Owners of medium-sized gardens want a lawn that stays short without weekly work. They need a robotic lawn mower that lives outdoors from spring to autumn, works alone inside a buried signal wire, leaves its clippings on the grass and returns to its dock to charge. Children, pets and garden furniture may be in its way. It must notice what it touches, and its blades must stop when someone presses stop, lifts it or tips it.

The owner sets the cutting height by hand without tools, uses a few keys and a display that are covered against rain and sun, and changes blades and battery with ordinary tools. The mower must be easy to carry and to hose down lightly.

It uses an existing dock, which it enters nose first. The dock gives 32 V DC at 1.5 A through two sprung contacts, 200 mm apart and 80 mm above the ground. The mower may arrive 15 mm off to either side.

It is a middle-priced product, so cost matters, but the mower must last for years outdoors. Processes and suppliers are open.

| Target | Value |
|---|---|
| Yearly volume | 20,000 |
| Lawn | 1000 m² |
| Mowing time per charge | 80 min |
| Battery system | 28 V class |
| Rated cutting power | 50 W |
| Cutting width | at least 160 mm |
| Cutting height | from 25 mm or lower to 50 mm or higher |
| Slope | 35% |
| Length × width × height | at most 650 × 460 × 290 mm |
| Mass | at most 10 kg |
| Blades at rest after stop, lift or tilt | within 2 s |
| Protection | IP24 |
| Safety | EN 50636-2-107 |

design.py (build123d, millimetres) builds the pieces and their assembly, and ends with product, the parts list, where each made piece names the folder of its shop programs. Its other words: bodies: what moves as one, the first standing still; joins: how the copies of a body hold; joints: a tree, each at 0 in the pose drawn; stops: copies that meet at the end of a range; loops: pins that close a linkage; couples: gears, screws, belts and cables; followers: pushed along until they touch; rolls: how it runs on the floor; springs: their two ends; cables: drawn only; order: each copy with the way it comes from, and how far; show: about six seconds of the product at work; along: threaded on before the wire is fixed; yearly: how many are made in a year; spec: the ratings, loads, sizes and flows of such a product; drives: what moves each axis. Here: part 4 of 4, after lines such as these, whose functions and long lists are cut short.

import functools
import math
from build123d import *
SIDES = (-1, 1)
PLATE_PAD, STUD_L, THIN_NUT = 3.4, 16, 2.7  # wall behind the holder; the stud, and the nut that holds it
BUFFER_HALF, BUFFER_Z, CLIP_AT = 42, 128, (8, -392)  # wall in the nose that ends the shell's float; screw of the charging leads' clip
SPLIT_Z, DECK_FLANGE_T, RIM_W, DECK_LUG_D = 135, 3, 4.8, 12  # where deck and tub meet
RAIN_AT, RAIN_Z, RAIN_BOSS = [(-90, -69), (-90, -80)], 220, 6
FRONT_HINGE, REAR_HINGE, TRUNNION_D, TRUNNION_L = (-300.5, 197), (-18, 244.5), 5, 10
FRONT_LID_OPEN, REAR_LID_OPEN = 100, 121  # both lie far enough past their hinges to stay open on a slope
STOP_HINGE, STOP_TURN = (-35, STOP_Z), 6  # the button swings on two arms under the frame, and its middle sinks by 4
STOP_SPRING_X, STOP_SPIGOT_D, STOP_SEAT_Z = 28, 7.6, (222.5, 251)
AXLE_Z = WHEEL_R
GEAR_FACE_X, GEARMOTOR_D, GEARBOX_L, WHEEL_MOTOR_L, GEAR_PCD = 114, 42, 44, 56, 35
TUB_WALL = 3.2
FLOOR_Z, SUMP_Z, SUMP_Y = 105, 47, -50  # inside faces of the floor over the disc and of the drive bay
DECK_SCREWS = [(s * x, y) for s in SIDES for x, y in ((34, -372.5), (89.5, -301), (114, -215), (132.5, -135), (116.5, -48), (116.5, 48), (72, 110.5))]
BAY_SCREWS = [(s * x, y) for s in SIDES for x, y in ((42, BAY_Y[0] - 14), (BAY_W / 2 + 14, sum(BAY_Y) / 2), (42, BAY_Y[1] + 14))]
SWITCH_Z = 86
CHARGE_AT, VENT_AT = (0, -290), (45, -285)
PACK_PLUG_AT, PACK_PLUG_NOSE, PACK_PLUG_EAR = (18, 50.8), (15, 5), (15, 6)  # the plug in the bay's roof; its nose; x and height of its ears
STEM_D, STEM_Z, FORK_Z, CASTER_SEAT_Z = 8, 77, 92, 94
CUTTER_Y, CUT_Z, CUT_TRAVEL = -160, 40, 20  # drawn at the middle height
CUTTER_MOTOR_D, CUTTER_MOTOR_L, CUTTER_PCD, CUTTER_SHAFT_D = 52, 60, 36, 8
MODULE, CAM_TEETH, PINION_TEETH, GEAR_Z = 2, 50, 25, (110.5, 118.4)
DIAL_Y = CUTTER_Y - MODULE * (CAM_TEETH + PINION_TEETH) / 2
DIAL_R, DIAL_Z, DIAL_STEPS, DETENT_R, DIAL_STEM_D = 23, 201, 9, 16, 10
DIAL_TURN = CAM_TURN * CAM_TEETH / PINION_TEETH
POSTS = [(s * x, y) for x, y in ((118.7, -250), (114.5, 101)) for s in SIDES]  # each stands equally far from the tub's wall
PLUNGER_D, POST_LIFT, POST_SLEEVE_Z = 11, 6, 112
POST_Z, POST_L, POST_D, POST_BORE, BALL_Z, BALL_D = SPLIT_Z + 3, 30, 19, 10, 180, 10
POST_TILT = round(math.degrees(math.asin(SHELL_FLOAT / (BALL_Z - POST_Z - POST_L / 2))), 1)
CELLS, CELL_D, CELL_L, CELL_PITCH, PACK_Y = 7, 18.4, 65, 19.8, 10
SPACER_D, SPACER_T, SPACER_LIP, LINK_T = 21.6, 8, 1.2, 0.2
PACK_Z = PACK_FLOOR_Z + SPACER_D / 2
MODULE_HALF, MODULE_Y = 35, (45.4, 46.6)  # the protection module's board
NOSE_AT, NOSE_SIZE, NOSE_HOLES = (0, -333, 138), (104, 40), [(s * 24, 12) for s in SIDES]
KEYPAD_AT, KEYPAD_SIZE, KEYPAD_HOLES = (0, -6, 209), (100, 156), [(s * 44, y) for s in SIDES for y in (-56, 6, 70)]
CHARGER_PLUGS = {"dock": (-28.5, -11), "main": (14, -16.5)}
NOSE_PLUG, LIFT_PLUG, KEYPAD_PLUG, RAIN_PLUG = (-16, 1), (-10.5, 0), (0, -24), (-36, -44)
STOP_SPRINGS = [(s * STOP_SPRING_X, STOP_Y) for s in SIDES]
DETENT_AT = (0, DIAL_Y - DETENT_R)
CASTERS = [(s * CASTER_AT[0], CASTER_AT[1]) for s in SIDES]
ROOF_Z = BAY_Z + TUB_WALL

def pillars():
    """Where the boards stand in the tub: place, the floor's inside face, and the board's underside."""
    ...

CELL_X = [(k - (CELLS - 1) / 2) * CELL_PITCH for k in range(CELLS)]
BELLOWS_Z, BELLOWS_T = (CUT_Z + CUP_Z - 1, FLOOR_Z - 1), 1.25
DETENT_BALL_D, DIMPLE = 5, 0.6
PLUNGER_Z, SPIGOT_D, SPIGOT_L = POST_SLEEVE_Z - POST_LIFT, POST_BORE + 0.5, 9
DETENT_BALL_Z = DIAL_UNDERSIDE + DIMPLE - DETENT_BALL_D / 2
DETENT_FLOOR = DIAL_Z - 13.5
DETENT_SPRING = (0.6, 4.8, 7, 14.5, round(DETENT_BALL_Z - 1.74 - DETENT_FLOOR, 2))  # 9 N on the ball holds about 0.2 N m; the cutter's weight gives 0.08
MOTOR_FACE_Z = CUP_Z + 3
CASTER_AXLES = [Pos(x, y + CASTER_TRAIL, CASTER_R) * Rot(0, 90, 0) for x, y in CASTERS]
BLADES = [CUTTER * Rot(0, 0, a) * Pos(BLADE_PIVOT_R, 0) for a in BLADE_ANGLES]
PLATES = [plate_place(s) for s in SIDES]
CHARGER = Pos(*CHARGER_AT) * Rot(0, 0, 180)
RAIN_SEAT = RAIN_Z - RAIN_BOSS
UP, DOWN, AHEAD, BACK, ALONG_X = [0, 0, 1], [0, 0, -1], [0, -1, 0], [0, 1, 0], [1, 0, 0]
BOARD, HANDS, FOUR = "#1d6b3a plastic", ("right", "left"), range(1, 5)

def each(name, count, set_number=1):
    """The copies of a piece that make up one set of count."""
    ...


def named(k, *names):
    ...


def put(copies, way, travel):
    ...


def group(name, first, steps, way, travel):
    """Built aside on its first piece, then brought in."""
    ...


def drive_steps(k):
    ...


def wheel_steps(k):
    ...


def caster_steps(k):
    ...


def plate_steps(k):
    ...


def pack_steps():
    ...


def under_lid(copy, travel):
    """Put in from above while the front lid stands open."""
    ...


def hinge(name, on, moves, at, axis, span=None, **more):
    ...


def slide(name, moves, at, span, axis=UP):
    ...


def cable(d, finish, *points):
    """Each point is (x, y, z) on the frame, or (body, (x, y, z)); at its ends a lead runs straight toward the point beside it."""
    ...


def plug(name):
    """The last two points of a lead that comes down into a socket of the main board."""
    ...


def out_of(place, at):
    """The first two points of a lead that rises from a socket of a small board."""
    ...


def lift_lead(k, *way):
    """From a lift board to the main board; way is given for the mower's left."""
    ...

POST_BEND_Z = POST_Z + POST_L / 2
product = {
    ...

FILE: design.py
    "joints": [
        *(hinge(f"{hand} wheel", "frame", f"{hand} wheel", (s * GEAR_FACE_X, 0, AXLE_Z), ALONG_X) for s, hand in zip(SIDES, HANDS)),
        *(hinge(f"{hand} swivel", "frame", f"{hand} fork", (*at, (CASTER_SEAT_Z + SPLIT_Z) / 2), UP) for at, hand in zip(CASTERS, HANDS)),
        *(hinge(f"{hand} caster", f"{hand} fork", f"{hand} caster", place.position, ALONG_X) for place, hand in zip(CASTER_AXLES, HANDS)),
        hinge("height dial", "frame", "dial", (0, DIAL_Y, DIAL_Z), UP, [-DIAL_TURN, DIAL_TURN], holds_by=["Detent ball-1", "Height dial-1"]),
        hinge("height cam", "frame", "cam", (0, CUTTER_Y, GEAR_Z[0]), UP),
        slide("detent", "detent", (*DETENT_AT, DETENT_BALL_Z), [-DIMPLE - 0.3, 0.2]),
        # the dial sets 20 to 60; from each height the cutter can ride up over a stone, to 65 at most
        slide("cutting height", "cup", (0, CUTTER_Y, FLOOR_Z + 20), [-CUT_TRAVEL - 0.5, CUT_TRAVEL + 0.5]),
        hinge("blade disc", "cup", "disc", (0, CUTTER_Y, CUT_Z + MOTOR_FACE_Z), UP),
        *(hinge(f"blade {k}", "disc", f"blade {k}", place.position, UP) for k, place in enumerate(BLADES, 1)),
        # shut, each lid is held by its pair of magnets with about 6 N; open, it lies on its stop by its weight
        hinge("front lid", "frame", "front lid", (0, *FRONT_HINGE), ALONG_X, [0, FRONT_LID_OPEN], holds_by="hand"),
        hinge("rear lid", "frame", "rear lid", (0, *REAR_HINGE), ALONG_X, [0, REAR_LID_OPEN], holds_by="hand"),
        hinge("stop", "frame", "stop button", (0, *STOP_HINGE), ALONG_X, [0, STOP_TURN]),
        # the shell floats: its four rubber posts bend either way, and their plungers rise where it is lifted;
        # the posts bend along their length and each plunger can rise by itself, and trips its own sensor
        slide("shell lift", "plungers", (*POSTS[0], SPLIT_Z), [0, POST_LIFT]),
        *(hinge(f"bump {k}", "plungers", f"post {k}", (*at, POST_BEND_Z), ALONG_X, [-POST_TILT, POST_TILT], flexes=f"Post rubber-{k}") for k, at in enumerate(POSTS, 1)),
        *(hinge(f"side bump {k}", f"post {k}", f"post head {k}", (*at, POST_BEND_Z), BACK, [-POST_TILT, POST_TILT], flexes=f"Post rubber-{k}") for k, at in enumerate(POSTS, 1)),
        {"name": "shell float", "type": "ball", "on": "post head 1", "moves": "shell", "at": [*POSTS[0], BALL_Z], "axis": UP, "range": [-POST_TILT, POST_TILT]},
    ],
    "loops": [{"between": ["shell", f"post head {k}"], "type": "ball", "at": [*POSTS[k - 1], BALL_Z], "axis": UP} for k in (2, 3, 4)],
    "couples": [{"follows": "height cam", "drive": "height dial", "ratio": -PINION_TEETH / CAM_TEETH, "between": ["Height cam-1", "Height pinion-1"]}],
    "followers": [{"joint": "cutting height", "between": ["Motor cup-1", "Height cam-1"], "toward": -1}, {"joint": "detent", "between": ["Detent ball-1", "Height dial-1"], "toward": 1}],
    "stops": [
        *({"joint": "height dial", "at": s * DIAL_TURN, "between": ["Height dial-1", "Deck-1"]} for s in SIDES),
        {"joint": "front lid", "at": FRONT_LID_OPEN, "between": ["Front lid-1", "Deck-1"]}, {"joint": "rear lid", "at": REAR_LID_OPEN, "between": ["Rear lid-1", "Spine frame-1"]},
        {"joint": "stop", "at": 0, "between": ["Stop button-1", "Spine frame-1"]}, {"joint": "stop", "at": STOP_TURN, "between": ["Stop button-1", "Deck-1"]},
        {"joint": "shell lift", "at": 0, "between": ["Post plunger-1", "Tub-1"]}, {"joint": "shell lift", "at": POST_LIFT, "between": ["Post foot-1", "Tub-1"]},
        *({"joint": "bump 1", "at": s * POST_TILT, "between": ["Shell-1", "Deck-1"]} for s in SIDES),
    ],
    "springs": [
        {"copy": "Bellows-1", "from": ["frame", [0, CUTTER_Y, BELLOWS_Z[1]]], "to": ["cup", [0, CUTTER_Y, BELLOWS_Z[0]]]},
        {"copy": "Detent spring-1", "from": ["frame", [*DETENT_AT, DETENT_FLOOR]], "to": ["detent", [*DETENT_AT, DETENT_FLOOR + DETENT_SPRING[4]]]},
        *({"copy": f"Stop spring-{k}", "from": ["frame", [*at, STOP_SEAT_Z[0]]], "to": ["stop button", [*at, STOP_SEAT_Z[1]]]} for k, at in enumerate(STOP_SPRINGS, 1)),
        *({"copy": f"Lift spring-{k}", "from": ["frame", [*at, SPLIT_Z - 3]], "to": ["plungers", [*at, PLUNGER_Z]]} for k, at in enumerate(POSTS, 1)),
    ],
    "rolls": {"along": AHEAD, "wheels": [*([f"{hand} wheel", f"Tyre-{k}"] for k, hand in enumerate(HANDS, 1)), *([f"{hand} caster", f"Caster wheel-{k}"] for k, hand in enumerate(HANDS, 1))]},
    "drives": [
        # 18 W at 3500 rpm is 0.049 N m; through 100:1 at 70% it gives 3.4 N m, of which the gearbox is rated for 2.5; the driver's limit of 1.25 A gives 4.8
        *({"joint": f"{hand} wheel", "by": named(k, "Gearmotor", "Gearmotor shaft"), "rated": 2.5, "peak": 4.8, "speed": 210, "brake": False} for k, hand in enumerate(HANDS, 1)),
        # it has no holding brake; whenever the cut-off opens, its bridge shorts the windings, which stops the disc in under a second
        {"joint": "blade disc", "by": ["Cutter motor-1", "Cutter rotor-1"], "rated": 0.13, "peak": 0.3, "speed": 21000, "brake": False},
    ],
    # Rails:    VBAT  25.2 V (29.4 full), 10 A from the 7S pack through its protection module and blade plug, a 10 A fuse and the main switch
    #           VM    VBAT behind the cut-off transistor, which opens when the stop button is down, any of the four posts rises or the processor lets go
    #           12V   0.1 A from VBAT, for the cutter's gate drivers
    #           3V3   0.5 A from a step-down converter on the main board, for processor, sensors and display
    #           DOCK  32 V, 1.5 A through both plates, the sealed plug and a fuse; it feeds the charger board, which starts without the processor
    #                 and gives 1.3 A, up to 29.1 V, into VBAT (5 cores, with its current, the dock's voltage and its inhibit)
    # Motors:   each wheel, 0.9 A rated and 1.25 A peak, on a DRV8871 with its Hall encoder in the same 6-core lead
    #           cutter, 2.4 A rated and 5 A peak, on three IR2103 and six transistors through a 3-core lead; its Hall sensors through a 5-core lead
    # Sensors:  two boundary coils, two bump sensors and the lamp on the nose board (7 cores); a lift sensor at each post (3 cores);
    #           two stop sensors, keys, display and the two rain electrodes on the keypad board (8 cores); tilt sensor and buzzer on the main board;
    #           the pack's thermistor on the third core of its lead
    # Each lead ends in the keyed plug of its socket, or in a crimped ring; the boards' plugs and the pack's balancing leads aren't drawn
    "cables": [
        # plus runs from the first cell's cap back between two cells; minus comes from the last cell's can
        cable(2, "red plastic", *((CELL_X[0] + CELL_PITCH / 2, y, PACK_Z + z) for y, z in ((PACK_Y - CELL_L / 2, 4), (-20.6, 7), (-13, 8.8), (36, 8.8))), (-47, 46.5, PACK_Z + 7), (-39, 49.5, PACK_Z + 4), (-28, 48, PACK_Z + 3)),
        cable(2, "black plastic", (CELL_X[-1] - 9, PACK_Y + CELL_L / 2 + LINK_T, PACK_Z), (49.5, 46.5, PACK_Z + 0.5), (44, 51, PACK_Z + 2), (36.5, 50.5, PACK_Z + 3), (31.5, MODULE_Y[1], PACK_Z + 3)),
        cable(4.5, "red plastic", (*PACK_PLUG_AT, ROOF_Z + 13), (*PACK_PLUG_AT, ROOF_Z + 22), (26, 61, 118), (30, 66, 140), (30, 53, 160), *plug("battery")),
        cable(4, "red plastic", (0, 74.4, SWITCH_Z), (-6, 62, 92), (-22, 60, 112), (-30, 66, 140), (-30, 53, 160), *plug("switch")),
        *(cable(4, "black plastic", (s * 18, -17, AXLE_Z), (s * 22, -29, AXLE_Z), (s * 45, -40, 98), (s * 78, -34, 108), (s * 92, -14, 134), (s * 84, 0, 159), *plug(f"{hand} motor")) for s, hand in zip(SIDES, HANDS)),
        # both cutter leads make a sideways loop for the height's travel
        *(cable(d, finish, ("cup", (x, CUTTER_Y + 6, CUT_Z + MOTOR_FACE_Z + CUTTER_MOTOR_L)), ("cup", (x, CUTTER_Y + 8, CUT_Z + 102)), (x, CUTTER_Y + 18, 191), (x, CUTTER_Y + 42, 204), *loop, *plug(name))
          for x, d, finish, name, loop in ((-4, 4.5, "black plastic", "cutter", [(-22, -97, 200), (-34, -82, 186), (-18, -70, 174), (10, -65, 165)]),
                                           (5, 3, "white plastic", "cutter halls", [(36, -102, 200), (62, -92, 190), (64, -75, 176), (48, -65, 164)]))),
        # the charging leads stay with the shell: they run through its clip and between the guard ribs to a plug that is undone from below
        *(cable(2.4, finish, *(("shell", at) for at in (tuple((place * Pos(-s * 14, 0, -PLATE_PAD - THIN_NUT - 1.6)).position), (s * 66, -407, 82), (s * 30, -410, 103), (s * 7, -408, 120),
                                                        (s * 1.25, CLIP_AT[1] - 5, BUFFER_Z - 3.7), (s * 1.25, CLIP_AT[1] + 4, BUFFER_Z - 3.7))),
                (s * 1.4, -375, 112), (s * 1.4, -366, 86), (s * 1.4, -346, 74), *((s * 1.4, CHARGE_AT[1] - y, FLOOR_Z - TUB_WALL - 23.5) for y in (28, 19)))
          for s, place, finish in zip(SIDES, PLATES, ("red plastic", "black plastic"))),
        cable(3, "red plastic", *out_of(CHARGER, CHARGER_PLUGS["dock"]), (-8, -278, 149), (-2, -288, 155), (3, -296, 144), (2, -294, 128), (*CHARGE_AT, FLOOR_Z + 12), (*CHARGE_AT, FLOOR_Z + 4.8)),
        cable(3.5, "red plastic", *out_of(CHARGER, CHARGER_PLUGS["main"]), (-51, -258, 150), (-48, -228, 144), (-62, -170, 136), (-56, -100, 156), *plug("charge")),
        cable(3.5, "white plastic", (NOSE_PLUG[0], NOSE_AT[1] + NOSE_PLUG[1], NOSE_AT[2] + 9), (-17, -330, 155), (-26, -308, 162), (-59, -250, 158), (-72, -160, 146), (-44, -96, 164), *plug("nose")),
        *(lift_lead(k, (76, -215, 138), (86, -150, 136), (84, -85, 152), (70, -55, 160)) for k in (1, 2)),
        *(lift_lead(k, (70, 66, 148), (69, 44, 162)) for k in (3, 4)),
        # the one lead to the deck is long enough to plug in with the deck held 150 above the tub
        cable(3.5, "white plastic", (0, KEYPAD_AT[1] + KEYPAD_PLUG[1], KEYPAD_AT[2] - 8), (0, -30, 192), (-12, -14, 177), (-44, 6, 174), (-66, 34, 178), (-56, 64, 180), (-24, 66, 178), (-4, 40, 170), *plug("keypad")),
        *(cable(1.6, "blue plastic", (x + 14, y, RAIN_SEAT - 1.6), (x + 20, y, RAIN_SEAT - 4), (-56, y + 8, 196), (-42, -56, 188), (RAIN_PLUG[0] + 2 * k - 1, KEYPAD_AT[1] + RAIN_PLUG[1], 194), (RAIN_PLUG[0] + 2 * k - 1, KEYPAD_AT[1] + RAIN_PLUG[1], KEYPAD_AT[2] - 8))
          for k, (x, y) in enumerate(RAIN_AT)),
    ],
    # Wheels, tyres and caster forks are moulded over their hub, wheel and stem where the order puts them on
    # Cam and pinion are meshed in the open tub, mark on mark, at the middle height; the dial then fits the pinion's flat one way only.
    "order": [
        {"put": ["Tub-1"]},
        *(put(copy, [0, 1, -0.0175], 30) for copy in named(1, "Switch seal", "Main switch")), put("Switch nut-1", [0, -1, 0.0175], 25),
        *(put(copy, DOWN, 15) for copy in named(1, "Socket seal", "Charge socket")), put("Socket nut-1", UP, 15),
        put(named(1, "Vent membrane", "Pack plug"), UP, 20), put(each("Plug screw", 2), UP, 15),
        *drive_steps(1), *drive_steps(2), *caster_steps(1), *caster_steps(2),
        put("Bellows-1", UP, 60), put("Drum-1", UP, 40), put("Height cam-1", UP, 90), put(each("Cam washer", 4), UP, 30), put(each("Drum screw", 4), UP, 30), put("Height pinion-1", UP, 35),
        put("Motor cup-1", UP, 130), put("Motor O-ring-1", UP, 130), put(named(1, "Cutter motor", "Cutter rotor"), UP, 150), put("Blade shield-1", DOWN, 40), put(each("Cutter screw", 4), DOWN, 30),
        put("Disc hub-1", DOWN, 30), put("Hub washer-1", DOWN, 5), put("Hub screw-1", DOWN, 12), put("Hub set screw-1", AHEAD, 12),
        *group("disc", "Blade disc-1", [put(each("Blade insert", 3), DOWN, 10)], DOWN, 20), put(each("Disc screw", 3), DOWN, 15),
        put([*named(1, "Main board", "Nose board", "Charger board"), *each("Lift board", 4)], UP, 35), put(each("Board screw", len(pillars())), UP, 15), put("Main seal-1", UP, 10),
        *group("deck", "Deck-1", [
            put([*each("Spine O-ring", 6), *each("Rain O-ring", 2)], UP, 5),
            put(each("Rain electrode", 2), UP, 15), put(each("Rain terminal", 2), DOWN, 15), put(each("Rain nut", 2), DOWN, 15), put(named(1, "Display window", "Lamp O-ring"), UP, 5),
            put(each("Deck magnet", 2), UP, 5), *group("front lid", "Front lid-1", [put("Lid magnet-1", DOWN, 5)], UP, 40), *group("rear lid", "Rear lid-1", [put("Lid magnet-2", DOWN, 5)], UP, 40),
            *group("cap", "Spine cap-1", [put("Lamp lens-1", UP, 60)], UP, 60),
            put(each("Stop spring", 2), UP, 20), *group("button", "Stop button-1", [put(each("Stop magnet", 2), DOWN, 15)], UP, 30), put("Spine frame-1", UP, 45),
            put(each("Spine screw", 6), DOWN, 20), put("Key mat-1", DOWN, 20),
            *group("keypad", "Keypad board-1", [put("Display-1", UP, 10)], DOWN, 80), put(each("Keypad screw", 6), DOWN, 15)], UP, 90),
        put(each("Deck screw", len(DECK_SCREWS)), UP, 15),
        *(under_lid(copy, 20) for copy in named(1, "Dial O-ring", "Detent spring", "Detent ball", "Height dial", "Dial screw")),
        *pack_steps(),
        *group("battery lid", "Battery lid-1", [put(named(1, "Battery pad", "Battery gasket"), UP, 10)], DOWN, 15), put(each("Battery screw", len(BAY_SCREWS)), DOWN, 20),
        *wheel_steps(1), *wheel_steps(2),
        put(each("Post plunger", 4), UP, 35), put(each("Lift spring", 4), DOWN, 30),
        *(step for k in FOUR for step in group(f"foot {k}", f"Post foot-{k}", [put(f"Lift magnet-{k}", UP, 15)], DOWN, 25)), put(each("Post screw", 4), DOWN, 15),
        put(each("Post rubber", 4), UP, 12), put(each("Post clamp", 8)[::2], UP, 35), put(each("Post clamp", 8)[1::2], UP, 12), put(each("Post head", 4), UP, 12),
        *group("shell", "Shell-1", [put([*each("Post socket", 4), *each("Bump magnet", 2)], DOWN, 15), put(each("Socket screw", 8), DOWN, 15), *plate_steps(1), *plate_steps(2),
                                    put("Lead clip-1", DOWN, 10), put("Clip screw-1", DOWN, 15)], UP, 230),
        put("Charge plug-1", DOWN, 45),
        put(each("Blade", 3), DOWN, 10), put(each("Blade screw", 3), DOWN, 12),
    ],
    "show": [
        {"move": {"front lid": FRONT_LID_OPEN, "rear lid": REAR_LID_OPEN}, "seconds": 0.8},
        {"move": {"height dial": -DIAL_TURN}, "seconds": 0.9},
        {"move": {"front lid": 0, "rear lid": 0}, "seconds": 0.6},
        {"move": {"roll": 450, "blade disc": 2160}, "seconds": 2, "steady": True},
        {"move": {"bump 1": -8, "bump 2": -8, "blade disc": 2520}, "seconds": 0.3},
        {"move": {"bump 1": 0, "bump 2": 0, "roll": 250, "right swivel": 180, "left swivel": 180, "blade disc": 3600}, "seconds": 1.2},
        {"move": {"stop": STOP_TURN}, "seconds": 0.4},
    ],
    "spec": {"size": [407, 569, 256], "grams": 8500, "volts": 25.2, "watts": 50, "ip": 24, "run_hours": 1.33},
}
